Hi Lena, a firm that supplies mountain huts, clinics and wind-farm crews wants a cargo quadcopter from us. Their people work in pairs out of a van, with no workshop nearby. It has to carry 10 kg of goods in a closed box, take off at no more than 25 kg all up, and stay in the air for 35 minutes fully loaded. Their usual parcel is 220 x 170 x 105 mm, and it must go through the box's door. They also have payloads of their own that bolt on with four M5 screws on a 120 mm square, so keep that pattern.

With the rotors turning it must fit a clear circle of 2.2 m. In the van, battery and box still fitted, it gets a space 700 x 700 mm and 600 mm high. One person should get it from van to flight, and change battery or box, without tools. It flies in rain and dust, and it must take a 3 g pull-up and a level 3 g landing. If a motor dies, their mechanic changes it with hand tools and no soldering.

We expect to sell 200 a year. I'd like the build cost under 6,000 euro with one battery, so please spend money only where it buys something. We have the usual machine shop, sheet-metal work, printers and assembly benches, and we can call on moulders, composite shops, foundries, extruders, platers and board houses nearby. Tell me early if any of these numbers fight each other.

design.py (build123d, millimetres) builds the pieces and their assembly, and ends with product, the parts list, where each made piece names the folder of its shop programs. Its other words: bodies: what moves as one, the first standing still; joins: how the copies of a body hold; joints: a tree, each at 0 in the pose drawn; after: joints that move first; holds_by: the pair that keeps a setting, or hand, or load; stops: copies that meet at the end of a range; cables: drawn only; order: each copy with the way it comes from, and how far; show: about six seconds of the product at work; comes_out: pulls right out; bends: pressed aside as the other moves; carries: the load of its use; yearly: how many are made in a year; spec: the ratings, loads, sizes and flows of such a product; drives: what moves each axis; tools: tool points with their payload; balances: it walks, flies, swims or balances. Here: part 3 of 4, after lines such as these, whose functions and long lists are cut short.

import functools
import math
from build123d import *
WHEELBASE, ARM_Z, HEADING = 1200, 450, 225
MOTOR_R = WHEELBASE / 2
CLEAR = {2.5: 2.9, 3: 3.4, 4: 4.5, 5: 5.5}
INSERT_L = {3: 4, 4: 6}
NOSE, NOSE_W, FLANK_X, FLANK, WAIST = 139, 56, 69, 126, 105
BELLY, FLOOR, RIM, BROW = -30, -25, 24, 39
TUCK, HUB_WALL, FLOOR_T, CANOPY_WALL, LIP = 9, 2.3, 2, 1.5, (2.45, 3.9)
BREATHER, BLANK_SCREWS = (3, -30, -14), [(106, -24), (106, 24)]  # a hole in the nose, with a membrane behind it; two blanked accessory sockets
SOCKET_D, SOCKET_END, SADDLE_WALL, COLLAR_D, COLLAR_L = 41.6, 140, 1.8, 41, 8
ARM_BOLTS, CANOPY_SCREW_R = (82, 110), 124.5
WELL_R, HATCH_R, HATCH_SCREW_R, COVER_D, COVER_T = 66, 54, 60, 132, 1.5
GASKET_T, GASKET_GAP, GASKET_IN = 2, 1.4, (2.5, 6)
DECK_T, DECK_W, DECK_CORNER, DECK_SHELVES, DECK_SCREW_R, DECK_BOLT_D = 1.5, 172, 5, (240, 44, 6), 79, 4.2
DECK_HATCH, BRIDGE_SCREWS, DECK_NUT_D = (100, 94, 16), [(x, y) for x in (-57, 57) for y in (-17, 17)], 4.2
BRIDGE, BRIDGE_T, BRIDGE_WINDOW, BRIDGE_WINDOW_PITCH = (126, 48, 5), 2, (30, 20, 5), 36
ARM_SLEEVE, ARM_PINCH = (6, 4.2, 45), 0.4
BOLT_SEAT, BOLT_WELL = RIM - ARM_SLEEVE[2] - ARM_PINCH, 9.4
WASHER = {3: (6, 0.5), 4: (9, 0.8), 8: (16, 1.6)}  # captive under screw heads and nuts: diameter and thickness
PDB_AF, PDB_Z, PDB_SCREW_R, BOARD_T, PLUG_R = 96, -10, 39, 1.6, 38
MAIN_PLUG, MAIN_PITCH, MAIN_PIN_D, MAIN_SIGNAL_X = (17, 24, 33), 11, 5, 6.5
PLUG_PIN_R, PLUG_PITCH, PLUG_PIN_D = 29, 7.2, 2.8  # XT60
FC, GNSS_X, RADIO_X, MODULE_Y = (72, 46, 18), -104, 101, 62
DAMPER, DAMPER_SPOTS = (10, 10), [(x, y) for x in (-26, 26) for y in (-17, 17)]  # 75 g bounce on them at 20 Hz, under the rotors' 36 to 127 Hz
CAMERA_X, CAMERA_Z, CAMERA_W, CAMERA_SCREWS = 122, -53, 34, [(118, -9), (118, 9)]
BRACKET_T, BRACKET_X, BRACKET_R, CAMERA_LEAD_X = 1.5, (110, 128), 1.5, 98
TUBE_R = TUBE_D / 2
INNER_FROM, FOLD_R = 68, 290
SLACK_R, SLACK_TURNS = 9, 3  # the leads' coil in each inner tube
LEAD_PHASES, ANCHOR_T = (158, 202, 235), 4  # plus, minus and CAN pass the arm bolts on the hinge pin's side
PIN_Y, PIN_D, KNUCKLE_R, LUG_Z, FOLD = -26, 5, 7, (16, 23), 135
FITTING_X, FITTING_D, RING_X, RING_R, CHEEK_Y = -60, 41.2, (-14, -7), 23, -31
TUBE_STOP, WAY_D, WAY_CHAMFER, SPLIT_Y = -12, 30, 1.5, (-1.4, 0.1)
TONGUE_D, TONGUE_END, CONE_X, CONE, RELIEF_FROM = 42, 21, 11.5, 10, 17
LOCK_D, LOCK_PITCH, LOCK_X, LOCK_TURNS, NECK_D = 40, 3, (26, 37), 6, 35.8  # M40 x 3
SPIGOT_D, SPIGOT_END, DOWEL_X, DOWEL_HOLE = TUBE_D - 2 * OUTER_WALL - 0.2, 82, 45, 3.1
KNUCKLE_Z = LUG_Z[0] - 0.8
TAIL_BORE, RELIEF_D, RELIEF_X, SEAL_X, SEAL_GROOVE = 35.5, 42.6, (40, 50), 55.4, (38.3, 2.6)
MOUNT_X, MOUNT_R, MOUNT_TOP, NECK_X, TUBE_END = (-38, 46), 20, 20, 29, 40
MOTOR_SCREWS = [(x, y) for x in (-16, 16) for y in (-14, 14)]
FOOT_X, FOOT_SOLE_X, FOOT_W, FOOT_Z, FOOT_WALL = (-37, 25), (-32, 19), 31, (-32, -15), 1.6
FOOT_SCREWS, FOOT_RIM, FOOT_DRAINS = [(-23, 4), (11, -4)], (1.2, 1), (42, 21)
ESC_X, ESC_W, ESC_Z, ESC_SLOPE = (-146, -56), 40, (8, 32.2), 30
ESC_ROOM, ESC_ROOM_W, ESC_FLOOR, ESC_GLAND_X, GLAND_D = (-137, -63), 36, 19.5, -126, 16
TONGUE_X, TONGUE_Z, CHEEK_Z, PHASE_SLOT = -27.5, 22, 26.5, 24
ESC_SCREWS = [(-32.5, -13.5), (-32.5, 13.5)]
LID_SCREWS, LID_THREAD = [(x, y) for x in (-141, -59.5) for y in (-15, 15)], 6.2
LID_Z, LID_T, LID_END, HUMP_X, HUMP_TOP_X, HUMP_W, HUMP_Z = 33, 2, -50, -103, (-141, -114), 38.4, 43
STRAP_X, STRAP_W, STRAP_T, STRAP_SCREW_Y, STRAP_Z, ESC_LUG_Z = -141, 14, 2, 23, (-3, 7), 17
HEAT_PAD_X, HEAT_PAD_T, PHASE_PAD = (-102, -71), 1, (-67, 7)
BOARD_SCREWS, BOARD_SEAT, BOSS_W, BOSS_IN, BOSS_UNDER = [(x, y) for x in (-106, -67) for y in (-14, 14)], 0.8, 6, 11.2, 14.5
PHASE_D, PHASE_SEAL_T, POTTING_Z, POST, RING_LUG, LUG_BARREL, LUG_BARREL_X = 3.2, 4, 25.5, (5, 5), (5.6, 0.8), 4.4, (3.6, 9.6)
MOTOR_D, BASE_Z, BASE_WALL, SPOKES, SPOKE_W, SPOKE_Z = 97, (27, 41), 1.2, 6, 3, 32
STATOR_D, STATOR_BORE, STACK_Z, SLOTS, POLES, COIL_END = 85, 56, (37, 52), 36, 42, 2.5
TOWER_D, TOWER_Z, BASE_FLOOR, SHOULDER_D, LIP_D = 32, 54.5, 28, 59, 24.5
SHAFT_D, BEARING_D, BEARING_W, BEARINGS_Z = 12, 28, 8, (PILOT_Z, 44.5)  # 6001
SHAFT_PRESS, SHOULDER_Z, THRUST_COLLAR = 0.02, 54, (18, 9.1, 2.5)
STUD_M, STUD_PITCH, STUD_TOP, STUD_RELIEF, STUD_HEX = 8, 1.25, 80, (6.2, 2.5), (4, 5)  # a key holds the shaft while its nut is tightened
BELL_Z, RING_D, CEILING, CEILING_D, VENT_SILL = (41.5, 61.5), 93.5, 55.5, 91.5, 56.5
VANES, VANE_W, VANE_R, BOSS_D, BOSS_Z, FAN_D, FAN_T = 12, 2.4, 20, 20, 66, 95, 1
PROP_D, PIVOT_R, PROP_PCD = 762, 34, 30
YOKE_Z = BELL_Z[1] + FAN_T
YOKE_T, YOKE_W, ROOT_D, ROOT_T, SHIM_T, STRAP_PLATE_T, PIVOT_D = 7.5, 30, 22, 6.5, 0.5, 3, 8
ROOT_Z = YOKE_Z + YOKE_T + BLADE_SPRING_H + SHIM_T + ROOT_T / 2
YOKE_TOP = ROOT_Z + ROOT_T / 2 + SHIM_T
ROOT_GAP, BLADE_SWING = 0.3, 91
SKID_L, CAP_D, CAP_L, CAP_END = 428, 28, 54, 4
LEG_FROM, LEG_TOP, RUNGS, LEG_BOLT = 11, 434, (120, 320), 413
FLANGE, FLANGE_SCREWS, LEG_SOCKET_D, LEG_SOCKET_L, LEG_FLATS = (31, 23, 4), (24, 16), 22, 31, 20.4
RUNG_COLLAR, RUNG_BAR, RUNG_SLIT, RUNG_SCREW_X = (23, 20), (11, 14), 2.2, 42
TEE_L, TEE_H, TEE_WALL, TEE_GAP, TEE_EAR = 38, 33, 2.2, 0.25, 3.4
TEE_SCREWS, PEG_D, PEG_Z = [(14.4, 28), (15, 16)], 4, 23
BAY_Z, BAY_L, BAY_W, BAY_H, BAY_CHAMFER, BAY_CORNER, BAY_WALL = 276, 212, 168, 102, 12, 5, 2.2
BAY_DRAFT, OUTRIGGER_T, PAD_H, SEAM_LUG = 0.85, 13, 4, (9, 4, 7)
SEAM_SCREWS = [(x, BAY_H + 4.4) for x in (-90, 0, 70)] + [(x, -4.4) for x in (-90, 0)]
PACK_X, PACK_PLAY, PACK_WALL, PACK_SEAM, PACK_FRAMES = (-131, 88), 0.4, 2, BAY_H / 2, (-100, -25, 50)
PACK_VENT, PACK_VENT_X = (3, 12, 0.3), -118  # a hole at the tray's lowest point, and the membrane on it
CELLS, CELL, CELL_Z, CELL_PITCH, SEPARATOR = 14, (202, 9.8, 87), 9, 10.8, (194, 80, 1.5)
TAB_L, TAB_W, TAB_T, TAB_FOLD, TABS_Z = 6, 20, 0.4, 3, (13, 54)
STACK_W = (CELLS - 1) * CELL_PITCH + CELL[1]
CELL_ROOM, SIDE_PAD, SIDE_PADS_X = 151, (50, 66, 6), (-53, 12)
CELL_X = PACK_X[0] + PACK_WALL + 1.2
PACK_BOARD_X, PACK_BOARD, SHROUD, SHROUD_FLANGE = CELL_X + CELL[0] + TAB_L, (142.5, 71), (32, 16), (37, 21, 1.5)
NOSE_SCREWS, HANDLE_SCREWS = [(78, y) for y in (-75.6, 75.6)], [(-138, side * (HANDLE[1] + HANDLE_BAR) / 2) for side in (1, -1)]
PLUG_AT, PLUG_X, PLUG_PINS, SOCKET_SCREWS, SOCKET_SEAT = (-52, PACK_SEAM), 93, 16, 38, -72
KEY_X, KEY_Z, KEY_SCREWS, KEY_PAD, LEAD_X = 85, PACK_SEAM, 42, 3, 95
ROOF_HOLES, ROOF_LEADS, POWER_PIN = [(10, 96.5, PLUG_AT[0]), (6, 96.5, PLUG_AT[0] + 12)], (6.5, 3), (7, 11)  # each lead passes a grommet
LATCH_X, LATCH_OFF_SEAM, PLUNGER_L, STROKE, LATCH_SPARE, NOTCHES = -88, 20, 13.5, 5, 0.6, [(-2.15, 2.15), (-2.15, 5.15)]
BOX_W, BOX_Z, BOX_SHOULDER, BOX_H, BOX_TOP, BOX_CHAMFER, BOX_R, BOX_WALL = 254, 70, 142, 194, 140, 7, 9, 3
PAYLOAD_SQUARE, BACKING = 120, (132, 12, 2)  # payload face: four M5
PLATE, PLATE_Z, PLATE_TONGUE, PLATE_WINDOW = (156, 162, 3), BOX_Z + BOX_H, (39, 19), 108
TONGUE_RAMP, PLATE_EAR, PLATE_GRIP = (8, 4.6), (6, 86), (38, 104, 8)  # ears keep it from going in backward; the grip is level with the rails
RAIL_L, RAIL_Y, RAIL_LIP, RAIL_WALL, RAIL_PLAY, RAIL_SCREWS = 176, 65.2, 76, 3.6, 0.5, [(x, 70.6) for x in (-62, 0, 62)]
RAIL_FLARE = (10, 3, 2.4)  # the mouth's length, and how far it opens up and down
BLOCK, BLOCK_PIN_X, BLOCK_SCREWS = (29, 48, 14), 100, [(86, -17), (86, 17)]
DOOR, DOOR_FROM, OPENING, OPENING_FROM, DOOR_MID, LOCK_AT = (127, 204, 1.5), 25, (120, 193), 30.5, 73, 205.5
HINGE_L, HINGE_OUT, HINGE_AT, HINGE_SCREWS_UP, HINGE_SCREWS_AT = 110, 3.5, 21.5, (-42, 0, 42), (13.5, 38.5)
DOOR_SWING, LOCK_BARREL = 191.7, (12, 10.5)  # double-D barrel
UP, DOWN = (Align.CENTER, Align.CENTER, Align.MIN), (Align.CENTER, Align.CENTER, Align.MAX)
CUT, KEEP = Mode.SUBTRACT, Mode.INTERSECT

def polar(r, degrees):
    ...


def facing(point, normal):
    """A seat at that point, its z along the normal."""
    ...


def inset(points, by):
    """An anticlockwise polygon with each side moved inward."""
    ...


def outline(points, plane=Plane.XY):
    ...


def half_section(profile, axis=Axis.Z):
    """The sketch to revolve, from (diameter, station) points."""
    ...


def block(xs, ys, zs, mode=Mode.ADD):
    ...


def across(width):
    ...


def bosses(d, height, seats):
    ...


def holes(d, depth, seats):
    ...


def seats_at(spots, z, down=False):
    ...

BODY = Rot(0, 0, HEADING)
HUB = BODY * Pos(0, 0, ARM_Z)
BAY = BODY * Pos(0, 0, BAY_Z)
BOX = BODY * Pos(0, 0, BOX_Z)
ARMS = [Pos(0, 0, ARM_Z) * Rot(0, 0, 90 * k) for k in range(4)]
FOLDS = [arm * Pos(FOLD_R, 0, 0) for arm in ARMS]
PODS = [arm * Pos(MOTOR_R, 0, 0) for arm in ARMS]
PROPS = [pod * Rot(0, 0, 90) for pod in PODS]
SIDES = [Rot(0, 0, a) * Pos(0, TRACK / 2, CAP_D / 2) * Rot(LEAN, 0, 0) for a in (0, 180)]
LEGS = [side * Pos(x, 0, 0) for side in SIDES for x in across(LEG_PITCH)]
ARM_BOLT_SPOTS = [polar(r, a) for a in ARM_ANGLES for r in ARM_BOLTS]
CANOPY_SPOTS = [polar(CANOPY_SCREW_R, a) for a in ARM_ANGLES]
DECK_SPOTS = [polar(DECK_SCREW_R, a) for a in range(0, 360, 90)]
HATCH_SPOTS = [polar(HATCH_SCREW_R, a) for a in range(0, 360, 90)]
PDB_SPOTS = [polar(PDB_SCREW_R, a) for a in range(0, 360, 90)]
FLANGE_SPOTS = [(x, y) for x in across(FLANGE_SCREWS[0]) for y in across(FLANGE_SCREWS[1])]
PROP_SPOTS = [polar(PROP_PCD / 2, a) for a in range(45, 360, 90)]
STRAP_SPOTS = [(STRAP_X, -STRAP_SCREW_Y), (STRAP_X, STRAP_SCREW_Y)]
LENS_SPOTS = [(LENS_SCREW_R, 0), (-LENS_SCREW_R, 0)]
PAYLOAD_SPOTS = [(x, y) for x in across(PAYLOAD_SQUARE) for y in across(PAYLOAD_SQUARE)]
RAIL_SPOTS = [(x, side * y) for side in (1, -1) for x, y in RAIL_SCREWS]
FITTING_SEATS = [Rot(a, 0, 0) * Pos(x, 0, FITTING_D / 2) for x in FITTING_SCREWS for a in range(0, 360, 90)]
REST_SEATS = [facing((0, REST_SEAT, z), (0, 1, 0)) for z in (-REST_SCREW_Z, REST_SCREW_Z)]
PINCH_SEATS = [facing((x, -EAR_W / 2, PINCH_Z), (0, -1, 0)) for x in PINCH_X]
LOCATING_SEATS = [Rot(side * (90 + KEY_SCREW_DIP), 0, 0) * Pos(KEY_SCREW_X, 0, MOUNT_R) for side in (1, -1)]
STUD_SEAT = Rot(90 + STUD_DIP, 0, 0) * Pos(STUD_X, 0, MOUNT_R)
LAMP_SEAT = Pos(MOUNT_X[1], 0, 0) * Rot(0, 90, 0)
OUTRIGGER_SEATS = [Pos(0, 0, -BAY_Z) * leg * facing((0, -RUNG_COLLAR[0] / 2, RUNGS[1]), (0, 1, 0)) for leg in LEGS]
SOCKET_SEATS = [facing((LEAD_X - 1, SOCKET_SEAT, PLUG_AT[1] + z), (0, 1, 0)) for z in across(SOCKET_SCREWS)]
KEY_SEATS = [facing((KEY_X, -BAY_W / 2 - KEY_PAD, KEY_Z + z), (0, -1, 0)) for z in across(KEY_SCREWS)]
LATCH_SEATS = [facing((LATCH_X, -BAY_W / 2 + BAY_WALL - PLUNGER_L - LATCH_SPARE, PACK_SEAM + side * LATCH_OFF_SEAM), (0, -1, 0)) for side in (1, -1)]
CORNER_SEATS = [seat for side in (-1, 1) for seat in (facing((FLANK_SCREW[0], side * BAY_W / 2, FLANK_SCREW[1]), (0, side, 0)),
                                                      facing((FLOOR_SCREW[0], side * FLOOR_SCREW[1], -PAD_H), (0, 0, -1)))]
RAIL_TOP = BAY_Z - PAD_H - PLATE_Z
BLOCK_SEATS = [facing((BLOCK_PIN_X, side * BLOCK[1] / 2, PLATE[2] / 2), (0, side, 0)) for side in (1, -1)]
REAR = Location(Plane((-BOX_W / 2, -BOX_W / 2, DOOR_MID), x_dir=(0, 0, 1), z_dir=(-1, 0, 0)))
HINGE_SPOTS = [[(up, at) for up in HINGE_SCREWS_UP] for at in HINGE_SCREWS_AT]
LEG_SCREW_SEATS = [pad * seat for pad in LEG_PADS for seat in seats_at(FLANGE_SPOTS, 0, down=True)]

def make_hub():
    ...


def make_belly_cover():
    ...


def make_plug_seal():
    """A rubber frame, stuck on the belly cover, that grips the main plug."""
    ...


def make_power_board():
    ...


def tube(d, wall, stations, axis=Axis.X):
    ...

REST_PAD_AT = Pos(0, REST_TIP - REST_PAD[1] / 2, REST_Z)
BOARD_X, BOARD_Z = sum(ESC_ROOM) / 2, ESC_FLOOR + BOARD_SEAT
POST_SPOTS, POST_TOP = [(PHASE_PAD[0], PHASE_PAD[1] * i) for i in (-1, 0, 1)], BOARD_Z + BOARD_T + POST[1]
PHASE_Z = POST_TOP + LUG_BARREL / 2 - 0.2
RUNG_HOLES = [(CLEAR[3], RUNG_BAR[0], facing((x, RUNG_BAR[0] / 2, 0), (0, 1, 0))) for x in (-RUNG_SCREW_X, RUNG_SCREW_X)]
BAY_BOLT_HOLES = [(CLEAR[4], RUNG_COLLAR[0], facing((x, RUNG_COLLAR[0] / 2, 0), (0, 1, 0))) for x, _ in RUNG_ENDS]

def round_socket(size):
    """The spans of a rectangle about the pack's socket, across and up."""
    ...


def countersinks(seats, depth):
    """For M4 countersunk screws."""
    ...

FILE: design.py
def make_lock_block():
    xs = PLATE[0] / 2, PLATE[0] / 2 + BLOCK[0]
    with BuildPart() as lock:
        with BuildSketch(Plane.XY.offset(RAIL_TOP)):
            with Locations((sum(xs) / 2, 0)):
                RectangleRounded(*BLOCK[:2], 1.5)
        extrude(amount=-BLOCK[2])
        block(xs, across(BLOCK[1] - 2 * PLUNGER_L), (-RAIL_FLARE[2] / 2, RAIL_TOP), CUT)
        holes(8, PLUNGER_L, BLOCK_SEATS)
        countersinks(seats_at(BLOCK_SCREWS, RAIL_TOP - BLOCK[2], down=True), BLOCK[2])
    return lock.part


def make_box_plate():
    front, tail, (reach, span, bar) = PLATE[0] / 2, -RAIL_L / 2 - 1, PLATE_GRIP
    tip, side = front + PLATE_TONGUE[0], PLATE_TONGUE[1] / 2
    with BuildPart() as plate:
        with BuildSketch() as sheet:
            with Locations(((front + tail) / 2, 0)):
                Rectangle(front - tail, PLATE[1])
            chamfer(sheet.vertices().group_by(Axis.X)[-1], 4)
            with Locations((tail, 0)):
                RectangleRounded(PLATE_EAR[0], 2 * PLATE_EAR[1], 2, align=(Align.MAX, Align.CENTER))
                RectangleRounded(2 * reach, span, 4 + bar)
            with Locations((tail - reach + bar, 0)):
                RectangleRounded(reach - bar - front - tail, span - 2 * bar, 6, align=(Align.MIN, Align.CENTER), mode=CUT)
            # The tongue's ramps press the plungers back until they drop into their notches
            Polygon((front, -side), (tip - TONGUE_RAMP[0], -side), (tip, TONGUE_RAMP[1] - side), (tip, side - TONGUE_RAMP[1]), (tip - TONGUE_RAMP[0], side), (front, side), align=None)
            for (start, end), y in zip(NOTCHES, (side, -side)):
                with Locations((BLOCK_PIN_X + start, y)):
                    Rectangle(end - start, 2 * STROKE, align=(Align.MIN, Align.CENTER), mode=CUT)
            RectangleRounded(PLATE_WINDOW, PLATE_WINDOW, 12, mode=CUT)
            with Locations(*PAYLOAD_SPOTS):
                Circle(CLEAR[5] / 2, mode=CUT)
        extrude(amount=PLATE[2])
    return plate.part


@functools.cache
def box_body(wall=0.0):
    """The box's outside, or the room inside it."""
    half = [(BOX_W / 2 - BOX_CHAMFER, 0), (BOX_W / 2, BOX_CHAMFER), (BOX_W / 2, BOX_SHOULDER), (BOX_TOP / 2, BOX_H)]
    side = half + [(-x, z) for x, z in half[::-1]]
    with BuildPart() as body:
        extrude(outline(inset(side, wall), Plane.XZ), BOX_W, both=True)
        extrude(outline(inset(side, wall), Plane.YZ), BOX_W, both=True, mode=KEEP)
        fillet(body.edges(), BOX_R - wall)
    return body.part


def doorway():
    with BuildSketch(Plane(REAR)) as opening:
        with Locations((0, OPENING_FROM + OPENING[1] / 2)):
            RectangleRounded(*OPENING, 8.5)
    return opening.sketch


def make_cargo_box():
    with BuildPart() as box:
        add(box_body())
        add(box_body(BOX_WALL), mode=CUT)
        extrude(doorway(), -BOX_WALL, mode=CUT)
        holes(4, BOX_WALL, [REAR * seat for seat in seats_at(HINGE_SPOTS[0], 0)])
        holes(CLEAR[5], BOX_WALL, seats_at(PAYLOAD_SPOTS, BOX_H))
    return box.part


def make_backing_strip():
    with BuildPart() as strip:
        with BuildSketch():
            RectangleRounded(*BACKING[:2], 3)
            with GridLocations(PAYLOAD_SQUARE, 0, 2, 1):
                Circle(CLEAR[5] / 2, mode=CUT)
        extrude(amount=BACKING[2])
    return strip.part


def double_d(play=0.0):
    """The cam lock's barrel, or its hole."""
    with BuildSketch() as section:
        Circle((LOCK_BARREL[0] + play) / 2)
        Rectangle(LOCK_BARREL[1] + play, 2 * LOCK_BARREL[0], mode=KEEP)
    return section.sketch


def make_box_door():
    with BuildPart() as door:
        with BuildSketch():
            with Locations((0, DOOR_FROM + DOOR[1] / 2)):
                RectangleRounded(*DOOR[:2], 8)
            with Locations(*HINGE_SPOTS[1]):
                Circle(CLEAR[3] / 2, mode=CUT)
            add(Pos(0, LOCK_AT) * double_d(0.3), mode=CUT)
        extrude(amount=DOOR[2])
    return door.part


# ---- Standard parts

def hex_socket(m, top, depth):
    with BuildSketch(Plane.XY.offset(top)) as socket:
        RegularPolygon(0.3 * m, 6, major_radius=False)
    extrude(socket.sketch, -depth, mode=CUT)


def shank(m, length):
    return [(0, -length), (0.76 * m, -length), (m, 0.12 * m - length)]


@functools.cache
def cap_screw(m, length):
    head = {3: 5.5, 4: 7}[m]
    with BuildPart() as screw:
        revolve(half_section([*shank(m, length), (m, 0), (head, 0), (head, 0.9 * m), (0.9 * head, m), (0, m)]), Axis.Z)
        hex_socket(1.25 * m, m, 0.55 * m)
    return screw.part


@functools.cache
def button_screw(m, length):
    head, high = {2.5: (4.7, 1.4), 3: (5.7, 1.65), 4: (7.6, 2.2), 5: (9.5, 2.75)}[m]
    with BuildPart() as screw:
        with BuildSketch(Plane.XZ):
            with BuildLine():
                Polyline((0.22 * head, high), (0, high), *[(d / 2, z) for d, z in shank(m, length)], (m / 2, 0), (head / 2, 0), (head / 2, 0.15 * high))
                ThreePointArc((head / 2, 0.15 * high), (0.39 * head, 0.64 * high), (0.22 * head, high))
            make_face()
        revolve(axis=Axis.Z)
        hex_socket(m, high, 0.6 * high)
    return screw.part


@functools.cache
def countersunk_screw(length):
    with BuildPart() as screw:
        revolve(half_section([*shank(4, length), (4, -2.48), (8.96, 0), (0, 0)]), Axis.Z)
        hex_socket(4, 0, 1.8)
    return screw.part


@functools.cache
def tapping_screw(d, length):
    head, high = {2.2: (4.2, 1.8), 2.9: (5.5, 2.4)}[d]
    with BuildPart() as screw:
        revolve(half_section([(0, -length), (0.2 * d, -length), (d, 0.8 * d - length), (d, 0), (head, 0), (head, 0.58 * high), (0.65 * head, high), (0, high)]), Axis.Z)
        with Locations((0, 0, high)), PolarLocations(0, 2, 0, 180):
            Box(d, 0.2 * d, 0.5 * high, align=DOWN, mode=CUT)
    return screw.part


@functools.cache
def nut(m, flats, high, collar=0.0):
    with BuildPart() as part:
        with BuildSketch():
            RegularPolygon(flats / 2, 6, major_radius=False)
        extrude(amount=high)
        if collar:
            bosses(0.94 * flats, collar, [Pos(0, 0, high)])
        holes(m, high + collar, [Pos(0, 0, high + collar)])
    return part.part


def with_washer(fastener, m):
    outside, thick = WASHER[m]
    with BuildPart() as part:
        add(fastener)
        tube(outside, (outside - m - 0.3) / 2, (-thick, 0), Axis.Z)
    return part.part


def lock_nut(m):
    return nut(m, *{3: (5.5, 2.4, 1.6), 4: (7, 3.2, 1.8), 5: (8, 4.7, 1.5), 8: (13, 6.8, 2.4)}[m])


@functools.cache
def ring(outside, bore, z0, z1):
    with BuildPart() as part:
        tube(outside, (outside - bore) / 2, (z0, z1), Axis.Z)
    return part.part


def insert(m):
    return ring(m + 1, m, -INSERT_L[m], 0)


def make_dowel():
    with BuildPart() as pin:
        Cylinder(1.5, 4, align=UP)
        chamfer(pin.edges().filter_by(GeomType.CIRCLE), 0.3)
    return pin.part


def make_o_ring():
    with BuildPart() as seal:
        Torus(34 / 2 + 1, 1)
    return seal.part


def make_hinge_pin():
    grip = 2 * LUG_Z[1]
    with BuildPart() as pin:
        revolve(half_section([*shank(4, grip + 7), (4, -grip), (PIN_D - 0.03, -grip), (PIN_D - 0.03, 0), (9, 0), (9, 3), (8, 3.5), (0, 3.5)]), Axis.Z)
        hex_socket(4.2, 3.5, 2.2)
    return pin.part


def grommet(hole, bore, grip):
    """A flange on one side of the wall and a lip that springs out on the other."""
    lip = [(hole - 0.6, -grip - 2), (hole + 1.6, -grip - 0.4), (hole + 1.6, -grip), (hole + 0.6, -grip)]
    with BuildPart() as part:
        revolve(half_section([(bore, -grip - 2), *lip, (hole + 0.6, 0), (hole + 3, 0), (hole + 3, 1), (bore, 1)]), Axis.Z)
    return part.part


def make_ring_lug():
    d, thick = RING_LUG
    with BuildPart() as lug:
        with BuildSketch():
            Circle(d / 2)
            Rectangle(LUG_BARREL_X[0] + 1, 3, align=(Align.MIN, Align.CENTER))
            Circle(1.6, mode=CUT)
        extrude(amount=thick)
        bosses(LUG_BARREL, LUG_BARREL_X[1] - LUG_BARREL_X[0], [facing((LUG_BARREL_X[0], 0, PHASE_Z - POST_TOP), (1, 0, 0))])
    return lug.part


def make_box_insert():
    with BuildPart() as part:
        revolve(half_section([(3, 0), (4, 0), (4, -BOX_WALL), (8, -BOX_WALL), (8, -BOX_WALL - 1), (3, -BOX_WALL - 1)]), Axis.Z)
    return part.part


def make_plunger_body():
    with BuildPart() as body:
        with BuildSketch():
            RegularPolygon(5, 6, major_radius=False)
        extrude(amount=4)
        Cylinder(4, PLUNGER_L, align=DOWN)
        holes(4.06, PLUNGER_L + 4, [Pos(0, 0, 4)])
    return body.part


def make_plunger_pin():
    tip = -PLUNGER_L - STROKE
    with BuildPart() as pin:
        revolve(half_section([(0, tip), (3, tip), (4, tip + 0.5), (4, 4), (10, 4), (9, 11), (16, 14), (16, 17), (13, 19), (0, 19)]), Axis.Z)
    return pin.part


def make_stator():
    middle, stack = sum(STACK_Z) / 2, STACK_Z[1] - STACK_Z[0]
    with BuildPart() as stator:
        with BuildSketch(Plane.XY.offset(STACK_Z[0])):
            Circle(STATOR_D / 2)
            with PolarLocations(STATOR_D / 2, SLOTS, 180 / SLOTS):
                Rectangle(22, 0.8, mode=CUT)
            Circle(STATOR_BORE / 2, mode=CUT)
        extrude(amount=stack)
        with Locations((0, 0, middle)), PolarLocations(36.5, SLOTS):
            Box(8.5, 4.6, stack + 2 * COIL_END)
    return stator.part


def make_magnet_ring():
    with BuildPart() as rotor:
        with BuildSketch(Plane.XY.offset(STACK_Z[0])):
            Circle(RING_D / 2 - 0.05)
            Circle(RING_D / 2 - 1.3, mode=CUT)
            with PolarLocations(STATOR_D / 2 + 2, POLES):
                Rectangle(3, 5.2)
        extrude(amount=STACK_Z[1] - STACK_Z[0])
    return rotor.part


def module(size, ports):
    """An avionics unit with its keyed sockets, each at (x, y) on its sides."""
    with BuildPart() as unit:
        Box(*size, align=UP)
        fillet(unit.edges().filter_by(Axis.Z), 3)
        chamfer(unit.edges().group_by(Axis.Z)[-1], 1)
        for x, y in ports:
            with Locations((x, y, size[2] / 2)):
                Box(*((2, 9) if abs(x) == size[0] / 2 else (9, 2)), 5, mode=CUT)
    return unit.part


def make_flight_controller():
    with BuildPart() as unit:
        add(module(FC, [(12, FC[1] / 2), (12, -FC[1] / 2), (FC[0] / 2, 12), (FC[0] / 2, -8), (-FC[0] / 2, 10)]))
        holes(3, 6, seats_at(DAMPER_SPOTS, 0, down=True))
    return unit.part


def make_damper():
    """A waisted silicone bobbin with a tapped foot and a stud."""
    d, high = DAMPER
    with BuildPart() as bobbin:
        revolve(half_section([(3, 0), (d, 0), (d, 2), (0.6 * d, high / 2), (d, high - 2), (d, high), (3, high), (3, high + 4), (0, high + 4), (0, 4.5), (3, 4.5)]), Axis.Z)
    return bobbin.part


def make_satellite_receiver():
    with BuildPart() as puck:
        Cylinder(21, 13, align=UP)
        fillet(puck.edges().group_by(Axis.Z)[-1], 4)
    return puck.part


def make_arm_plug():
    with BuildPart() as plug:
        with BuildSketch(Plane.YZ):
            Polygon((-7.8, 0), (7.8, 0), (7.8, 5.6), (5.2, 8.2), (-7.8, 8.2), align=None)
        extrude(amount=12, both=True)
        with Locations((4, 0, 8.2)):
            Box(0.6, 16, 1, mode=CUT)
    return plug.part


def make_main_plug():
    with BuildPart() as plug:
        with BuildSketch():
            RectangleRounded(*MAIN_PLUG[:2], 2)
        extrude(amount=-MAIN_PLUG[2])
        block((MAIN_PLUG[0] / 2 - 1, MAIN_PLUG[0]), across(MAIN_PLUG[1]), (BELLY - PDB_Z - 3.6, BELLY - PDB_Z - 3), CUT)
    return plug.part


def make_deck_nut():
    with BuildPart() as part:
        revolve(half_section([(3, 1.4), (DECK_NUT_D, 1.4), (DECK_NUT_D, 0), (6.3, 0), (6.3, -1.5), (3, -1.5)]), Axis.Z)
    return part.part


def make_camera():
    with BuildPart() as camera:
        with BuildSketch(Plane.XZ):
            with Locations((9, 0)):
                RectangleRounded(30, 22, 8)
        extrude(amount=CAMERA_W / 2, both=True)
        bosses(12, 4, [facing((22, 0, 0), (1, 0, 0))])
        holes(8, 1, [facing((26, 0, 0), (1, 0, 0))])
        holes(6, 1, [facing((24, y, 0), (1, 0, 0)) for y in (-11.5, 11.5)])
        holes(3, 6, [facing((0, side * CAMERA_W / 2, 0), (0, side, 0)) for side in (1, -1)])
    return camera.part


def make_cell():
    fold = [(CELL[0] + TAB_L * along, y) for along, y in ((0, 0), (0.2, 0), (0.5, TAB_FOLD), (0.8, 0), (1, 0))]
    tab = [(x, y - TAB_T / 2) for x, y in fold] + [(x, y + TAB_T / 2) for x, y in fold[::-1]]
    with BuildPart() as cell:
        block((0, CELL[0]), across(CELL[1]), across(CELL[2]))
        fillet(cell.edges().filter_by(Axis.X), 1.5)
        for z in TABS_Z:
            extrude(outline(tab, Plane.XY.offset(z - CELL[2] / 2)), TAB_W)
    return cell.part


def make_pack_board():
    x, flange = PACK_BOARD_X, SHROUD_FLANGE[2]
    with BuildPart() as board:
        block((x, x + BOARD_T), across(PACK_BOARD[0]), [CELL_Z + CELL[2] / 2 + z for z in across(PACK_BOARD[1])])
        with Locations(Plane.YZ.offset(x + BOARD_T).location * Pos(26, 52)), GridLocations(14, 18, 4, 3):
            Box(10, 12, 2.3, align=UP)
        block((x, PLUG_X), *round_socket(SHROUD))
        for start in (PACK_X[1] - PACK_WALL - 0.12 - flange, PACK_X[1] + 0.02):
            block((start, start + flange), *round_socket(SHROUD_FLANGE))
        holes(POWER_PIN[0] + 0.06, POWER_PIN[1] + 1, [facing((PLUG_X, PLUG_AT[0] + y, PLUG_AT[1]), (1, 0, 0)) for y in across(PLUG_PINS)])
        holes(1.56, 7, [facing((PLUG_X, PLUG_AT[0], PLUG_AT[1] + z), (1, 0, 0)) for z in (-4, 0, 4)])
    return board.part


def make_battery_socket():
    face = PLUG_X + 0.6
    with BuildPart() as socket:
        block((face, BAY_L / 2 - BAY_WALL - 0.5), [PLUG_AT[0] + y for y in across(36)], [PLUG_AT[1] + z for z in across(26)])
        block((LEAD_X - 5, LEAD_X + 5), (SOCKET_SEAT, SOCKET_SEAT + 2), [PLUG_AT[1] + z for z in across(SOCKET_SCREWS + 8)])
        bosses(*POWER_PIN, [facing((face, PLUG_AT[0] + y, PLUG_AT[1]), (-1, 0, 0)) for y in across(PLUG_PINS)])
        bosses(1.5, 6, [facing((face, PLUG_AT[0], PLUG_AT[1] + z), (-1, 0, 0)) for z in (-4, 0, 4)])
        holes(CLEAR[3], 2, [seat * Pos(0, 0, 2) for seat in SOCKET_SEATS])
    return socket.part


def make_key_socket():
    with BuildPart() as socket:
        Box(30, 34, 12, align=UP)
        fillet(socket.edges().filter_by(Axis.Z), 2)
        Box(10, KEY_SCREWS + 9, 2, align=UP)
        holes(CLEAR[3], 2, seats_at([(0, y) for y in across(KEY_SCREWS)], 2))
        holes(POWER_PIN[0] + 0.06, POWER_PIN[1] + 0.5, seats_at([(-8, y) for y in across(PLUG_PINS)], 12))
    return socket.part


def make_key():
    with BuildPart() as key:
        with BuildSketch():
            RectangleRounded(12, 30, 3)
        extrude(amount=10)
        bosses(*POWER_PIN, seats_at([(0, y) for y in across(PLUG_PINS)], 0, down=True))
    return key.part


def hinge_leaf(moving):
    """One leaf of the door's hinge."""
    pitch = HINGE_L / 5
    spans = [(pitch * (i - 2.5) + 0.15, pitch * (i - 1.5) - 0.15) for i in range(moving, 5, 2)]
    sheet = (DOOR[2], DOOR[2] + 1) if moving else (0, 1)
    with BuildPart() as leaf:
        block(across(HINGE_L), (HINGE_AT + 3, HINGE_SCREWS_AT[1] + 5) if moving else (HINGE_SCREWS_AT[0] - 4, HINGE_AT), sheet)
        for xs in spans:
            bosses(4.8, xs[1] - xs[0], [facing((xs[0], HINGE_AT, HINGE_OUT), (1, 0, 0))])
            if moving:
                block(xs, (HINGE_AT, HINGE_AT + 3), sheet)
            else:
                block(xs, (HINGE_AT - 2, HINGE_AT), (1, HINGE_OUT))
        if moving:
            holes(2.56, HINGE_L, [facing((HINGE_L / 2, HINGE_AT, HINGE_OUT), (1, 0, 0))])
        else:
            bosses(2.5, HINGE_L - 2, [facing((1 - HINGE_L / 2, HINGE_AT, HINGE_OUT), (1, 0, 0))])
        holes(CLEAR[3], 1, seats_at(HINGE_SPOTS[moving], sheet[1]))
    return leaf.part


def make_lock_body():
    with BuildPart() as body:
        revolve(half_section([(0, 0), (17, 0), (15, 3), (0, 3)]), Axis.Z)
        extrude(double_d(), -9.5)
        holes(7.06, 12.5, [Pos(0, 0, 3)])
    return body.part


def make_lock_knob():
    with BuildPart() as knob:
        revolve(half_section([(0, -9.6), (7, -9.6), (7, 3), (13, 3), (13, 6), (0, 6)]), Axis.Z)
        block(across(5), across(5), (-11.5, -9.6))
        block(across(4), across(26), (5, 15))
        holes(3, 8, [facing((0, 0, -11.5), (0, 0, -1))])
    return knob.part


def make_lock_cam():
    catch = -DOOR[2] - BOX_WALL
    with BuildPart() as cam:
        crank = [(-6, -9.6), (-6, -11.6), (12.6, -11.6), (15.6, catch - 2), (22, catch - 2), (22, catch), (14, catch), (11.4, -9.6)]
        extrude(outline(crank, Plane.YZ), 5, both=True)
        block(across(5.05), across(5.05), (-12, -9), CUT)
    return cam.part


# ---- Where the copies stand

def each(frames, *places):
    return [frame * place for frame in frames for place in places]


HERE, FLIP, OUTWARD = Location(), Rot(180, 0, 0), Rot(0, 90, 0)
DECK = HUB * Pos(0, 0, RIM + DECK_T)
CAMERA = HUB * Pos(CAMERA_X, 0, CAMERA_Z)
GEAR = [BODY * side for side in SIDES]
LEG_FRAMES = [BODY * leg for leg in LEGS]
TEES = each(LEG_FRAMES, HERE, Rot(0, 0, 180))
RUNG_FRAMES = each(GEAR, *[Pos(0, 0, s) for s in RUNGS])
PIVOTS = each(PROPS, *[Rot(0, 0, a) * Pos(PIVOT_R, 0, ROOT_Z) for a in (0, 180)])
COUPLING = BODY * Pos(0, 0, PLATE_Z)
DOORWAY = BOX * REAR
LOCK = DOORWAY * Pos(0, LOCK_AT, DOOR[2])
KEY_SOCKET = BAY * Location(Plane((KEY_X, -BAY_W / 2 - KEY_PAD, KEY_Z), x_dir=(1, 0, 0), z_dir=(0, -1, 0)))
PLUNGERS = each([BAY], *LATCH_SEATS) + each([COUPLING], *BLOCK_SEATS)
LATCHES = ("battery latch", "battery catch", "box latch", "box catch")
CELLS_Y = [(i - (CELLS - 1) / 2) * CELL_PITCH for i in range(CELLS)]
IN_STACK = BAY * Pos(CELL_X, 0, CELL_Z + CELL[2] / 2)
PAD_SPOTS = [((a + b) / 2, 0) for a, b in zip(PACK_FRAMES, PACK_FRAMES[1:])]
ROOF_TOP = BAY_H + BAY_DRAFT * (1 + 2 * PLUG_AT[0] / BAY_W)
PACK_FLOOR = BAY_WALL + PACK_PLAY + PACK_WALL
RADIO, MODULE = (36, 56, 15), (48, 26, 12)

AT = {
    "Hub": [HUB],
    "Hub insert": each([HUB], *seats_at(CANOPY_SPOTS, RIM + GASKET_GAP), *seats_at(HATCH_SPOTS + CAMERA_SCREWS + BLANK_SCREWS, BELLY, down=True), *LEG_SCREW_SEATS,
                       *seats_at(DECK_SPOTS, RIM)),
    "Hub vent": [HUB * facing((NOSE - HUB_WALL + TUCK * BREATHER[2] / -BELLY, *BREATHER[1:]), (BELLY, 0, TUCK))],
    "Camera grommet": [HUB * Pos(CAMERA_LEAD_X, 0, FLOOR + FLOOR_T)],
    "Belly cover": [HUB * Pos(0, 0, BELLY - COVER_T)],
    "Plug seal": [HUB * Pos(0, 0, BELLY)],
    "Cover screw": each([HUB], *seats_at(HATCH_SPOTS + PDB_SPOTS, BELLY - COVER_T, down=True)),
    "Board spacer": each([HUB], *seats_at(PDB_SPOTS, BELLY)),
    "Power board": [HUB * Pos(0, 0, PDB_Z)],
    "Board screw": each([HUB], *seats_at(PDB_SPOTS, PDB_Z + BOARD_T)),
    "Arm plug": each(ARMS, Pos(PLUG_R, 0, PDB_Z + BOARD_T)),
    "Main plug": [HUB * Pos(0, 0, PDB_Z)],
    "Camera bracket": [HUB * Pos(0, 0, BELLY)],
    "Bracket screw": each([HUB], *seats_at(CAMERA_SCREWS, BELLY - BRACKET_T, down=True)),
    "Camera": [CAMERA],

    "Blanking screw": each([HUB], *seats_at(BLANK_SCREWS, BELLY, down=True)),
    "Camera screw": each([CAMERA], *[facing((0, side * (CAMERA_W / 2 + BRACKET_T), 0), (0, side, 0)) for side in (1, -1)]),
    "Deck": [HUB * Pos(0, 0, RIM)],
    "Deck nut": each([HUB], *seats_at(BRIDGE_SCREWS, RIM)),
    "Deck screw": each([DECK], *seats_at(DECK_SPOTS, 0)),
    "Deck bridge": [DECK],
    "Bridge screw": each([DECK], *seats_at(BRIDGE_SCREWS, BRIDGE_T)),
    "Arm sleeve": each([HUB], *seats_at(ARM_BOLT_SPOTS, RIM - ARM_SLEEVE[2])),
    "Arm bolt": each([HUB], *seats_at(ARM_BOLT_SPOTS, BOLT_SEAT - WASHER[4][1], down=True)),
    "Arm nut": each([DECK], *seats_at(ARM_BOLT_SPOTS, WASHER[4][1])),
    "Damper": each([DECK], *seats_at(DAMPER_SPOTS, BRIDGE_T)),
    "Damper screw": each([DECK], *seats_at(DAMPER_SPOTS, 0, down=True)),
    "Flight controller": [DECK * Pos(0, 0, BRIDGE_T + DAMPER[1])],
    "Satellite receiver": [DECK * Pos(GNSS_X, 0, 0)],
    "Radio": [DECK * Pos(RADIO_X, 0, 0)],
    "CAN hub": [DECK * Pos(0, MODULE_Y, 0)],
    "Regulator": [DECK * Pos(0, -MODULE_Y, 0)],
    "Gasket": [HUB * Pos(0, 0, RIM)],
    "Canopy": [HUB],
    "Canopy screw": each([HUB], *seats_at(CANOPY_SPOTS, RIM + GASKET_GAP + 2 + WASHER[3][1])),
    "Inner tube": each(ARMS, Pos(INNER_FROM, 0, 0)),
    "Root collar": each(ARMS, Pos(SOCKET_END, 0, 0) * OUTWARD),
    "Lead anchor": each(ARMS, Location(Plane.YZ.offset(ARM_BOLTS[1] - ARM_SLEEVE[0] / 2 - ANCHOR_T))),
    "Inner hinge": FOLDS,
    "Fitting screw": each(FOLDS, *FITTING_SEATS),
    "Arm rest": FOLDS,
    "Rest pad": each(FOLDS, REST_PAD_AT),
    "Rest screw": each(FOLDS, *REST_SEATS),
    "Hinge pin": each(FOLDS, Pos(0, PIN_Y, -LUG_Z[1]) * FLIP),
    "Pin nut": each(FOLDS, Pos(0, PIN_Y, LUG_Z[1] + WASHER[4][1])),
    "Outer hinge": FOLDS,
    "Hinge bush": each(FOLDS, Pos(0, PIN_Y, KNUCKLE_Z), Pos(0, PIN_Y, -KNUCKLE_Z) * FLIP),
    "Outer tube": each(FOLDS, Pos(LOCK_X[1], 0, 0)),
    "Dowel": each(FOLDS, Pos(DOWEL_X, 0, TUBE_R - 4.2)),
    "Lock sleeve": FOLDS,
    "Sleeve seal": each(FOLDS, Pos(SEAL_X, 0, 0) * OUTWARD),
    "Motor mount": PODS,
    "Pinch screw": each(PODS, *PINCH_SEATS),
    "Locating screw": each(PODS, *LOCATING_SEATS),
    "Fold stud": each(PODS, STUD_SEAT),
    "Pod foot": PODS,
    "Foot screw": each(PODS, *seats_at(FOOT_SCREWS, FOOT_Z[0], down=True)),
    "Lamp board": each(PODS, LAMP_SEAT),
    "Lens": each(PODS, LAMP_SEAT),
    "Lens screw": each(each(PODS, LAMP_SEAT), *seats_at(LENS_SPOTS, BOARD_T + 2.4)),
    "Controller case": PODS,
    "Case screw": each(PODS, *seats_at(ESC_SCREWS, TONGUE_Z)),
    "Controller strap": each(PODS, Pos(STRAP_X, 0, 0)),
    "Strap screw": each(PODS, *seats_at(STRAP_SPOTS, ESC_LUG_Z)),
    "Case grommet": each(PODS, Pos(ESC_GLAND_X, 0, ESC_FLOOR)),
    "Heat pad": each(PODS, Pos(sum(HEAT_PAD_X) / 2, 0, ESC_FLOOR)),
    "Controller board": each(PODS, Pos(BOARD_X, 0, BOARD_Z)),
    "Controller screw": each(PODS, *seats_at(BOARD_SCREWS, BOARD_Z + BOARD_T)),
    "Phase post": each(PODS, *seats_at(POST_SPOTS, POST_TOP)),
    "Phase lug": each(PODS, *seats_at(POST_SPOTS, POST_TOP)),
    "Lug screw": each(PODS, *seats_at(POST_SPOTS, POST_TOP + RING_LUG[1])),
    "Phase seal": each(PODS, Location(Plane.YZ.offset(ESC_ROOM[1]))),
    "Potting": PODS,
    "Lid gasket": each(PODS, Pos(0, 0, ESC_Z[1])),
    "Controller lid": PODS,
    "Lid screw": each(PODS, *seats_at(LID_SCREWS, LID_Z + LID_T)),
    "Motor base": PODS,
    "Base screw": each(PODS, *seats_at(MOTOR_SCREWS, BASE_FLOOR)),
    "Bearing outer ring": each(PODS, *[Pos(0, 0, z) for z in BEARINGS_Z]),
    "Bearing inner ring": each(PODS, *[Pos(0, 0, z) for z in BEARINGS_Z]),
    "Bearing spacer": each(PODS, Pos(0, 0, BEARINGS_Z[0] + BEARING_W)),
    "Stator": PODS,
    "Motor shaft": PROPS,
    "Wave spring": each(PROPS, Pos(0, 0, BEARINGS_Z[1] + BEARING_W)),
    "Thrust collar": each(PROPS, Pos(0, 0, SHOULDER_Z)),
    "Motor bell": PROPS,
    "Magnet ring": PROPS,
    "Retainer nut": each(PROPS, Pos(0, 0, BOSS_Z + WASHER[STUD_M][1])),
    "Fan cover": each(PROPS, Pos(0, 0, BELL_Z[1])),
    "Prop hub": PROPS,
    "Prop strap": each(PROPS, Pos(0, 0, YOKE_TOP)),
    "Prop screw": each(PROPS, *seats_at(PROP_SPOTS, YOKE_TOP + STRAP_PLATE_T)),
    "Blade bush": each(PIVOTS, Pos(0, 0, YOKE_Z + YOKE_T - ROOT_Z)),
    "Blade spring": each(PIVOTS, Pos(0, 0, YOKE_Z + YOKE_T - ROOT_Z)),
    "Blade washer": each(PIVOTS, Pos(0, 0, -ROOT_T / 2 - SHIM_T), Pos(0, 0, ROOT_T / 2)),
    "Blade bolt": each(PIVOTS, Pos(0, 0, YOKE_TOP + STRAP_PLATE_T - ROOT_Z)),
    "Blade CCW": PIVOTS[0:2] + PIVOTS[4:6],
    "Blade CW": PIVOTS[2:4] + PIVOTS[6:8],
    "Leg socket": each(LEG_FRAMES, Pos(0, 0, LEG_TOP)),
    "Socket screw": each(LEG_FRAMES, *seats_at(FLANGE_SPOTS, LEG_TOP - FLANGE[2], down=True)),
    "Leg": LEG_FRAMES,
    "Leg doubler": each(LEG_FRAMES, Pos(0, 0, RUNGS[1])),
    "Leg bolt": each(LEG_FRAMES, facing((0, LEG_FLATS / 2, LEG_BOLT), (0, 1, 0))),
    "Leg nut": each(LEG_FRAMES, facing((0, -LEG_FLATS / 2, LEG_BOLT), (0, -1, 0))),
    "Lower rung": RUNG_FRAMES[0::2],
    "Upper rung": RUNG_FRAMES[1::2],
    "Rung screw": each(RUNG_FRAMES, *[seat for _, _, seat in RUNG_HOLES]),
    "Rung nut": each(RUNG_FRAMES, *[seat * Pos(0, 0, -RUNG_BAR[0]) * FLIP for _, _, seat in RUNG_HOLES]),
    "Tee half": TEES,
    "Tee screw": each(TEES, *[facing((-x, TEE_EAR, z), (0, 1, 0)) for x, z in TEE_SCREWS]),
    "Skid": GEAR,
    "Skid cap": each(GEAR, *[Rot(0, a, 0) * Pos(0, 0, SKID_L / 2 + CAP_END - CAP_L) for a in (90, -90)]),
    "Bay left": [BAY],
    "Bay right": [BAY],
    "Bay insert M4": each([BAY], *OUTRIGGER_SEATS, *seats_at(RAIL_SPOTS + BLOCK_SCREWS, -PAD_H, down=True)),
    "Bay insert M3": each([BAY], *SOCKET_SEATS, *KEY_SEATS, *CORNER_SEATS),
    "Corner screw": each([BAY], *CORNER_SEATS),
    "Seam screw": each([BAY], *[facing((x, SEAM_LUG[1], z), (0, 1, 0)) for x, z in SEAM_SCREWS]),
    "Seam nut": each([BAY], *[facing((x, -SEAM_LUG[1], z), (0, -1, 0)) for x, z in SEAM_SCREWS]),
    "Bay bolt": each(RUNG_FRAMES[1::2], *[seat for _, _, seat in BAY_BOLT_HOLES]),
    "Power grommet": [BAY * Pos(*ROOF_HOLES[0][1:], ROOF_TOP)],
    "Signal grommet": [BAY * Pos(*ROOF_HOLES[1][1:], ROOF_TOP)],
    "Battery socket": [BAY],
    "Key socket": [KEY_SOCKET],
    "Anti-spark key": [KEY_SOCKET * Pos(-8, 0, 12)],
    "Connector screw": each(each([BAY], *SOCKET_SEATS, *KEY_SEATS), Pos(0, 0, 2)),
    "Plunger body": PLUNGERS,
    "Plunger pin": PLUNGERS,
    "Box rail": [COUPLING, COUPLING * Rot(0, 0, 180)],
    "Rail screw": each([COUPLING], *seats_at(RAIL_SPOTS, PLATE[2] + RAIL_PLAY, down=True)),
    "Lock block": [COUPLING],
    "Block screw": each([COUPLING], *seats_at(BLOCK_SCREWS, RAIL_TOP - BLOCK[2], down=True)),
    "Pack tray": [BAY],
    "Pack vent": [BAY * Pos(PACK_VENT_X, 0, PACK_WALL)],
    "Cell": each([IN_STACK], *[Pos(0, y, 0) * Rot(180 * (y > 0), 0, 0) for y in CELLS_Y]),  # the folds of their tabs point to the middle
    "Cell separator": each([IN_STACK], *[Pos(CELL[0] / 2, y + (CELL_PITCH - SEPARATOR[2]) / 2, 0) * Rot(-90, 0, 0) for y in CELLS_Y[:-1]]),
    "Lower cell pad": each([BAY], *seats_at(PAD_SPOTS, PACK_FLOOR)),
    "Upper cell pad": each([BAY], *seats_at(PAD_SPOTS, BAY_H - PACK_FLOOR, down=True)),
    "Side cell pad": each([BAY], *[Location(Plane((x, side * STACK_W / 2, PACK_SEAM + 3), x_dir=(1, 0, 0), z_dir=(0, side, 0))) * Pos(0, 0, -0.9)
                                  for side in (1, -1) for x in SIDE_PADS_X]),
    "Pack board": [BAY],
    "Cell buffer": [IN_STACK * Pos(CELL[0] + TAB_L, 0, 0) * Rot(0, -90, 0)],
    "Pack cover": [BAY],
    "Pack screw": each([BAY], *seats_at(NOSE_SCREWS + HANDLE_SCREWS, PACK_SEAM + 2)),
    "Cargo box": [BOX],
    "Box plate": [COUPLING],
    "Payload screw": each([COUPLING], *seats_at(PAYLOAD_SPOTS, PLATE[2])),
    "Backing strip": each([COUPLING], *seats_at([(0, y) for y in across(PAYLOAD_SQUARE)], -BOX_WALL, down=True)),
    "Payload nut": each([COUPLING], *seats_at(PAYLOAD_SPOTS, -BOX_WALL - BACKING[2], down=True)),
    "Box door": [DOORWAY],
    "Fixed leaf": [DOORWAY],
    "Door leaf": [DOORWAY],
    "Wall screw": each([DOORWAY], *seats_at(HINGE_SPOTS[0], 1)),
    "Leaf screw": each([DOORWAY], *seats_at(HINGE_SPOTS[1], DOOR[2] + 1)),
    "Box insert": each([DOORWAY], *seats_at(HINGE_SPOTS[0], 0)),
    "Leaf nut": each([DOORWAY], *seats_at(HINGE_SPOTS[1], 0, down=True)),
    "Lock body": [LOCK],
    "Lock knob": [LOCK],
    "Lock nut": [LOCK * Pos(0, 0, -DOOR[2]) * FLIP],
    "Lock cam": [LOCK],
    "Cam screw": [LOCK * Pos(0, 0, -11.6) * FLIP],
}


def copies(name, piece):
    return [place * piece for place in AT[name]]


def share(k, of, *pieces):
    """The names of the k-th share of each piece's copies."""
    return [f"{name}-{i + 1}" for name in pieces for n in [len(AT[name]) // of] for i in range(k * n, (k + 1) * n)]


def every(*pieces):
    return share(0, 1, *pieces)


def of_arm(k, *pieces):
    return share(k, 4, *pieces)


def blades(k):
    return share(k // 2, 2, "Blade CW" if k % 2 else "Blade CCW")


def place_of(copy):
    name, _, number = copy.rpartition("-")
    return AT[name][int(number) - 1]


def point(frame, *xyz):
    return [round(v, 3) for v in (frame * Pos(*xyz)).position]


def way(frame, *xyz):
    return [round(b - a, 5) for a, b in zip(frame.position, (frame * Pos(Vector(xyz).normalized())).position)]


def put(names, travel, along=(0, 0, 1)):
    """Steps that bring copies in along one of their own axes; those that come the same way go in together."""
    ways = {}
    for copy in names:
        ways.setdefault(tuple(way(place_of(copy), *along)), []).append(copy)
    return [{"put": group, "from": list(direction), "travel": travel} for direction, group in ways.items()]


def led(names, frame, *moves):
    """A step that brings copies in round a corner; the moves run from their place outward."""
    return {"put": names, "path": [[round(v * Vector(move).length, 3) for v in way(frame, *move)] for move in moves]}


def built(name, first, steps, direction, travel, **words):
    """A group that is built aside on its first copy and then brought in."""
    return [{"group": name, "steps": [{"put": first}, *steps]}, {"put": ["@" + name], "from": direction, "travel": travel, **words}]


def cable(d, finish, *stations):
    return {"d": d, "finish": finish, "through": [[body, point(frame, *at), way(frame, *heading)] for body, frame, at, heading in stations]}


def thread(male, d, pitch, start, end):
    return {"male": male, "d": d, "pitch": pitch, "from": list(start), "to": list(end)}


X, Y, Z, BACK, RIGHT, BELOW = (1, 0, 0), (0, 1, 0), (0, 0, 1), (-1, 0, 0), (0, -1, 0), (0, 0, -1)
CORES = ((1, "red rubber"), (-1, "black rubber"))
ARM_PIECES = ("Outer hinge", "Hinge bush", "Outer tube", "Dowel", "Motor mount", "Pinch screw", "Locating screw", "Fold stud", "Pod foot", "Foot screw", "Lamp board", "Lens",
              "Lens screw", "Controller case", "Case screw", "Controller strap", "Strap screw", "Case grommet", "Heat pad", "Controller board", "Controller lid",
              "Controller screw", "Phase post", "Phase lug", "Lug screw", "Phase seal", "Potting", "Lid gasket", "Lid screw", "Motor base", "Base screw",
              "Bearing outer ring", "Bearing spacer", "Stator")
ROTOR_PIECES = ("Bearing inner ring", "Motor shaft", "Wave spring", "Thrust collar", "Motor bell", "Magnet ring", "Retainer nut", "Fan cover", "Prop hub",
                "Prop strap", "Prop screw", "Blade bush", "Blade spring", "Blade washer", "Blade bolt")


def arm_bodies(k):
    n = k + 1
    return {f"arm {n}": of_arm(k, *ARM_PIECES), f"sleeve {n}": of_arm(k, "Lock sleeve", "Sleeve seal"), f"rotor {n}": of_arm(k, *ROTOR_PIECES),
            f"blade {n}a": blades(k)[:1], f"blade {n}b": blades(k)[1:]}


def folded_blades(n):
    return {f"blade {n}a": 90, f"blade {n}b": -90}


def arm_joints(k):
    n = k + 1
    return [{"name": f"fold {n}", "type": "hinge", "on": "frame", "moves": f"arm {n}", "at": point(FOLDS[k], 0, PIN_Y, 0), "axis": [0, 0, -1], "range": [0, FOLD],
             "after": {f"sleeve {n}": 360 * LOCK_TURNS, **folded_blades(n)}, "holds_by": [f"Lock sleeve-{n}", f"Inner hinge-{n}"]},
            {"name": f"sleeve {n}", "type": "screw", "on": f"arm {n}", "moves": f"sleeve {n}", "at": point(FOLDS[k], LOCK_X[0], 0, 0), "axis": way(FOLDS[k], *X),
             "pitch": LOCK_PITCH, "range": [0, 360 * LOCK_TURNS], "comes_out": True, "holds_by": [f"Sleeve seal-{n}", f"Outer tube-{n}"]},
            {"name": f"rotor {n}", "type": "hinge", "on": f"arm {n}", "moves": f"rotor {n}", "at": point(PODS[k], 0, 0, STACK_Z[1]), "axis": [0, 0, 1]},
            *[{"name": f"blade {n}{side}", "type": "hinge", "on": f"rotor {n}", "moves": f"blade {n}{side}", "at": point(PIVOTS[2 * k + i], 0, 0, 0), "axis": [0, 0, 1],
               "range": [-BLADE_SWING, BLADE_SWING], "holds_by": [f"Blade washer-{4 * k + 2 * i + 1}", blades(k)[i]]} for i, side in enumerate("ab")]]


def arm_joins(k):
    pairs = [("Root collar", "Inner tube", "press"), ("Inner hinge", "Inner tube", "glue"), ("Outer tube", "Outer hinge", "glue"), ("Dowel", "Outer hinge", "glue"),
             ("Hinge bush", "Outer hinge", "glue"), ("Motor mount", "Outer tube", "clamp"), ("Case grommet", "Controller case", "press"),
             ("Lead anchor", "Inner tube", "press"), ("Phase seal", "Controller case", "glue"), ("Potting", "Controller case", "glue"), ("Leg doubler", "Leg", "glue"),
             ("Heat pad", "Controller case", "glue"), ("Stator", "Motor base", "glue"), ("Magnet ring", "Motor bell", "glue"),
             ("Bearing outer ring", "Motor base", "press"), ("Rest pad", "Arm rest", "glue"), ("Phase post", "Controller board", "solder"), ("Motor bell", "Motor shaft", "press")]
    return [*[[copy, f"{host}-{k + 1}", how] for piece, host, how in pairs for copy in of_arm(k, piece)],
            [f"Bearing inner ring-{2 * k + 1}", f"Motor shaft-{k + 1}", "press"], [f"Arm plug-{k + 1}", "Power board-1", "solder"],
            [f"Inner tube-{k + 1}", "Hub-1", "glue"]]


def arm_steps(k):
    """The whole arm is built and wired on the bench; its plugs then pass through the socket into the hub's well."""
    n, out = k + 1, way(ARMS[k], *X)

    def own(*pieces):
        return of_arm(k, *pieces)

    lower, upper = zip(own("Bearing outer ring"), own("Bearing inner ring"))
    # The lower bearing is pressed on to the shaft first, the shaft's head on the anvil; a tube round the head then presses its outer ring into the base
    motor = [{"put": list(upper), "from": BELOW, "travel": 40}, *put(own("Bearing spacer"), 30, BELOW),
             *built(f"spindle {n}", own("Motor shaft"), [{"put": list(lower), "from": Z, "travel": 60}], BELOW, 60)]
    steps = [*put(own("Hinge bush"), 15), *put(own("Outer tube"), 50, X), *put(own("Dowel"), 12),
             *built(f"lock sleeve {n}", own("Lock sleeve"), put(own("Sleeve seal"), 12), out, 350),
             *put(own("Motor mount"), 85, X), *put(own("Locating screw", "Fold stud"), 10), *put(own("Pinch screw"), 20),
             *put(own("Pod foot"), 25, BELOW), *put(own("Foot screw"), 12),
             *put(own("Controller case"), 30), *put(own("Case screw"), 15), *put(own("Controller strap"), 35, BELOW), *put(own("Strap screw"), 20),
             *put(own("Case grommet"), 25), *put(own("Heat pad"), 20), *built(f"controller {n}", own("Controller board"), put(own("Phase post"), 5), Z, 20),
             *put(own("Controller screw"), 20), *put(own("Phase seal"), 15, Y), {"put": own("Potting"), "in_place": "poured"},
             *put(own("Lamp board"), 10), *put(own("Lens"), 10), *put(own("Lens screw"), 25),
             *built(f"motor base {n}", own("Motor base"), motor, Z, 20), *put(own("Base screw"), 45), *put(own("Stator"), 40),
             *put(own("Phase lug"), 12), *put(own("Lug screw"), 12), *put(own("Lid gasket"), 10), *put(own("Controller lid"), 15), *put(own("Lid screw"), 12),
             *put(own("Wave spring"), 30), *put(own("Thrust collar"), 30), *built(f"bell {n}", own("Motor bell"), put(own("Magnet ring"), 20, BELOW), Z, 45),
             *put(own("Retainer nut"), 18), *put(own("Fan cover"), 22)]
    inner = [*put(own("Root collar"), 145), *put(own("Inner hinge"), 55, X), *put(own("Fitting screw"), 8), *put(own("Arm rest"), 20, Y), *put(own("Rest screw"), 14),
             *put(own("Rest pad"), 10), *built(f"outer arm {n}", own("Outer hinge"), steps, out, 40), *put(own("Hinge pin"), 60),
             *put(own("Pin nut"), 12), *put(own("Lead anchor"), 45, BELOW)]
    return built(f"whole arm {n}", own("Inner tube"), inner, out, 75)


def propeller_steps(k):
    washers = of_arm(k, "Blade washer")
    steps = [*put(of_arm(k, "Blade spring"), 12), *put(washers[0::2], 12), *put(blades(k), 25), *put(of_arm(k, "Blade bush"), 12), *put(washers[1::2], 5), *put(of_arm(k, "Prop strap"), 5),
             *put(of_arm(k, "Blade bolt"), 22)]
    return [*built(f"propeller {k + 1}", of_arm(k, "Prop hub"), steps, Z, 20), *put(of_arm(k, "Prop screw"), 30)]


def gear_steps(k):
    def own(*pieces):
        return share(k, 2, *pieces)

    halves = own("Tee half")
    legs = [step for leg, doubler in zip(own("Leg"), own("Leg doubler")) for step in built(f"doubled {leg}", [leg], put([doubler], 150), way(GEAR[k], *Z), 330)]
    steps = [*legs, *put(own("Lower rung"), 125, BELOW), *put(own("Rung screw"), 20), *put(own("Rung nut"), 10), *put(halves[1::2], 20, Y),
             *put(own("Skid"), 20, Y), *put(halves[0::2], 20, Y), *put(own("Tee screw"), 12), *put(own("Skid cap"), 55)]
    return [*built(f"leg frame {k + 1}", own("Upper rung"), steps, way(GEAR[k], *BELOW), 40), *put(own("Leg bolt"), 35), *put(own("Leg nut"), 10)]


def bay_inserts(side):
    return [copy for copy in every("Bay insert M4", "Bay insert M3") if (BODY.inverse() * place_of(copy)).position.Y * side > 0]


def plunger(n):
    return {"put": [f"Plunger body-{n}", f"Plunger pin-{n}"], "from": way(PLUNGERS[n - 1], *Z), "travel": 25}


def pulled(*numbers):
    return {f"Plunger pin-{n}": [STROKE * v for v in way(PLUNGERS[n - 1], *Z)] for n in numbers}


def stack_steps():
    """Cells and separators are stuck together side by side; then the board is soldered to their tabs."""
    layers = [copy for pair in zip(every("Cell separator"), every("Cell")[1:]) for copy in pair]
    return [*[{"put": [copy], "from": way(BODY, *Y), "travel": 10} for copy in layers], *put(every("Side cell pad"), 10),
            *built("pack board", ["Pack board-1"], put(["Cell buffer-1"], 10), way(BODY, *X), 15)]


def arm_cables(k):
    arm, outer, plug_z = ARMS[k], f"arm {k + 1}", PDB_Z + BOARD_T + 4.1
    gland, pod = MOTOR_R + ESC_GLAND_X, PODS[k]

    def through_fold(d, finish, start, phase, bundled, end):
        """A lead that is anchored at the arm's root and coiled in the inner tube: the coil gives 79 mm, the fold takes 36."""
        (y, z), first, last, quarters = polar(SLACK_R, phase), ARM_BOLTS[1] + 4, FOLD_R + FITTING_X + 24, 4 * SLACK_TURNS
        step = (last - first) / quarters
        coil = [("frame", arm, (first + i * step, *polar(SLACK_R, phase + 90 * i)), (step, *polar(SLACK_R * math.pi / 2, phase + 90 * (i + 1)))) for i in range(1, quarters)]
        return cable(d, finish, ("frame", arm, start, X), *[("frame", arm, (r, y, z), X) for r in (ARM_BOLTS[0] - 2, first)], *coil, ("frame", arm, (last, y, z), X),
                     *across_fold(*bundled), (outer, arm, (gland - 35, end[1], -4), X), (outer, arm, (gland + end[0], end[1], BOARD_Z), Z))

    def across_fold(y, z):
        return [("frame", arm, (FOLD_R + TUBE_STOP - 4, y, z), X), *[(outer, arm, (FOLD_R + x, y, z), X) for x in (TONGUE_END, SPIGOT_END)]]

    return [*[through_fold(4.4, finish, (PLUG_R + 12, side * PLUG_PITCH / 2, plug_z), phase, (-9, side * 2.2), (0, side * 2.6)) for (side, finish), phase in zip(CORES, LEAD_PHASES)],
            through_fold(3, "grey rubber", (PLUG_R + 4, -14, plug_z - 2.5), LEAD_PHASES[2], (-6, 0), (-4.2, 0)),
            cable(10.5, "black plastic", *across_fold(-8.4, 0)),  # braided sleeve: it guards the three leads and pushes them back as the arm opens
            *[cable(1.4, finish, (outer, pod, (ESC_GLAND_X + 4.6, side, BOARD_Z), BELOW), (outer, pod, (ESC_GLAND_X + 24, side, 0), X), (outer, pod, (MOUNT_X[1], side, 0), X))
              for side, finish in CORES],
            *[cable(PHASE_D, "black rubber", (outer, pod, (x + LUG_BARREL_X[1], y, PHASE_Z), X), (outer, pod, (-MOTOR_D / 2, 0.85 * y, PHASE_Z + 0.4), (1, 0, 0.15)),
                    (outer, pod, (-39, 0.9 * y, STACK_Z[0] - COIL_END), (1, 0, 1.2))) for x, y in POST_SPOTS]]


def body_cable(d, finish, frame, *stations):
    return cable(d, finish, *[("frame", frame, at, heading) for at, heading in stations])


def to_main_plug(aside, x, y):
    """Over the bay's roof, where the battery's leads are tied side by side, and up into the plug."""
    run = (-1, 0.55, 0)
    return [((62 + 0.48 * aside, -38 + 0.88 * aside, BAY_H + 17), run), ((24 + 0.48 * aside, -14 + 0.88 * aside, BAY_H + 9), run),
            ((x, y, ARM_Z + PDB_Z - MAIN_PLUG[2] - BAY_Z), Z)]


def supply_pair(apart, *stations):
    """Two thin cores in the hub, side by side along that axis."""
    return [body_cable(1.6, finish, HUB * Pos(side * Vector(apart)), *stations) for side, finish in CORES]


def made(folder, material, finish, **words):
    return {"folder": folder, "material": material, "finish": finish, **words}


def bought(name, finish="stainless steel", **words):
    return {"bought": name, "finish": finish, **words}


if __name__ == "__main__":
    assembly = Compound(children=[
        *copies("Hub", make_hub()),  # Hub
        *copies("Hub insert", insert(3)),  # Hub insert
        *copies("Hub vent", Cylinder(PACK_VENT[1] / 2, PACK_VENT[2], align=UP)),  # Hub vent
        *copies("Camera grommet", grommet(6, 2.5, FLOOR_T)),  # Camera grommet
        *copies("Belly cover", make_belly_cover()),  # Belly cover
        *copies("Plug seal", make_plug_seal()),  # Plug seal
        *copies("Cover screw", button_screw(3, 6)),  # Cover screw
        *copies("Board spacer", nut(3, 5.5, PDB_Z - BELLY)),  # Board spacer

        *copies("Power board", make_power_board()),  # Power board
        *copies("Board screw", button_screw(3, 6)),  # Board screw
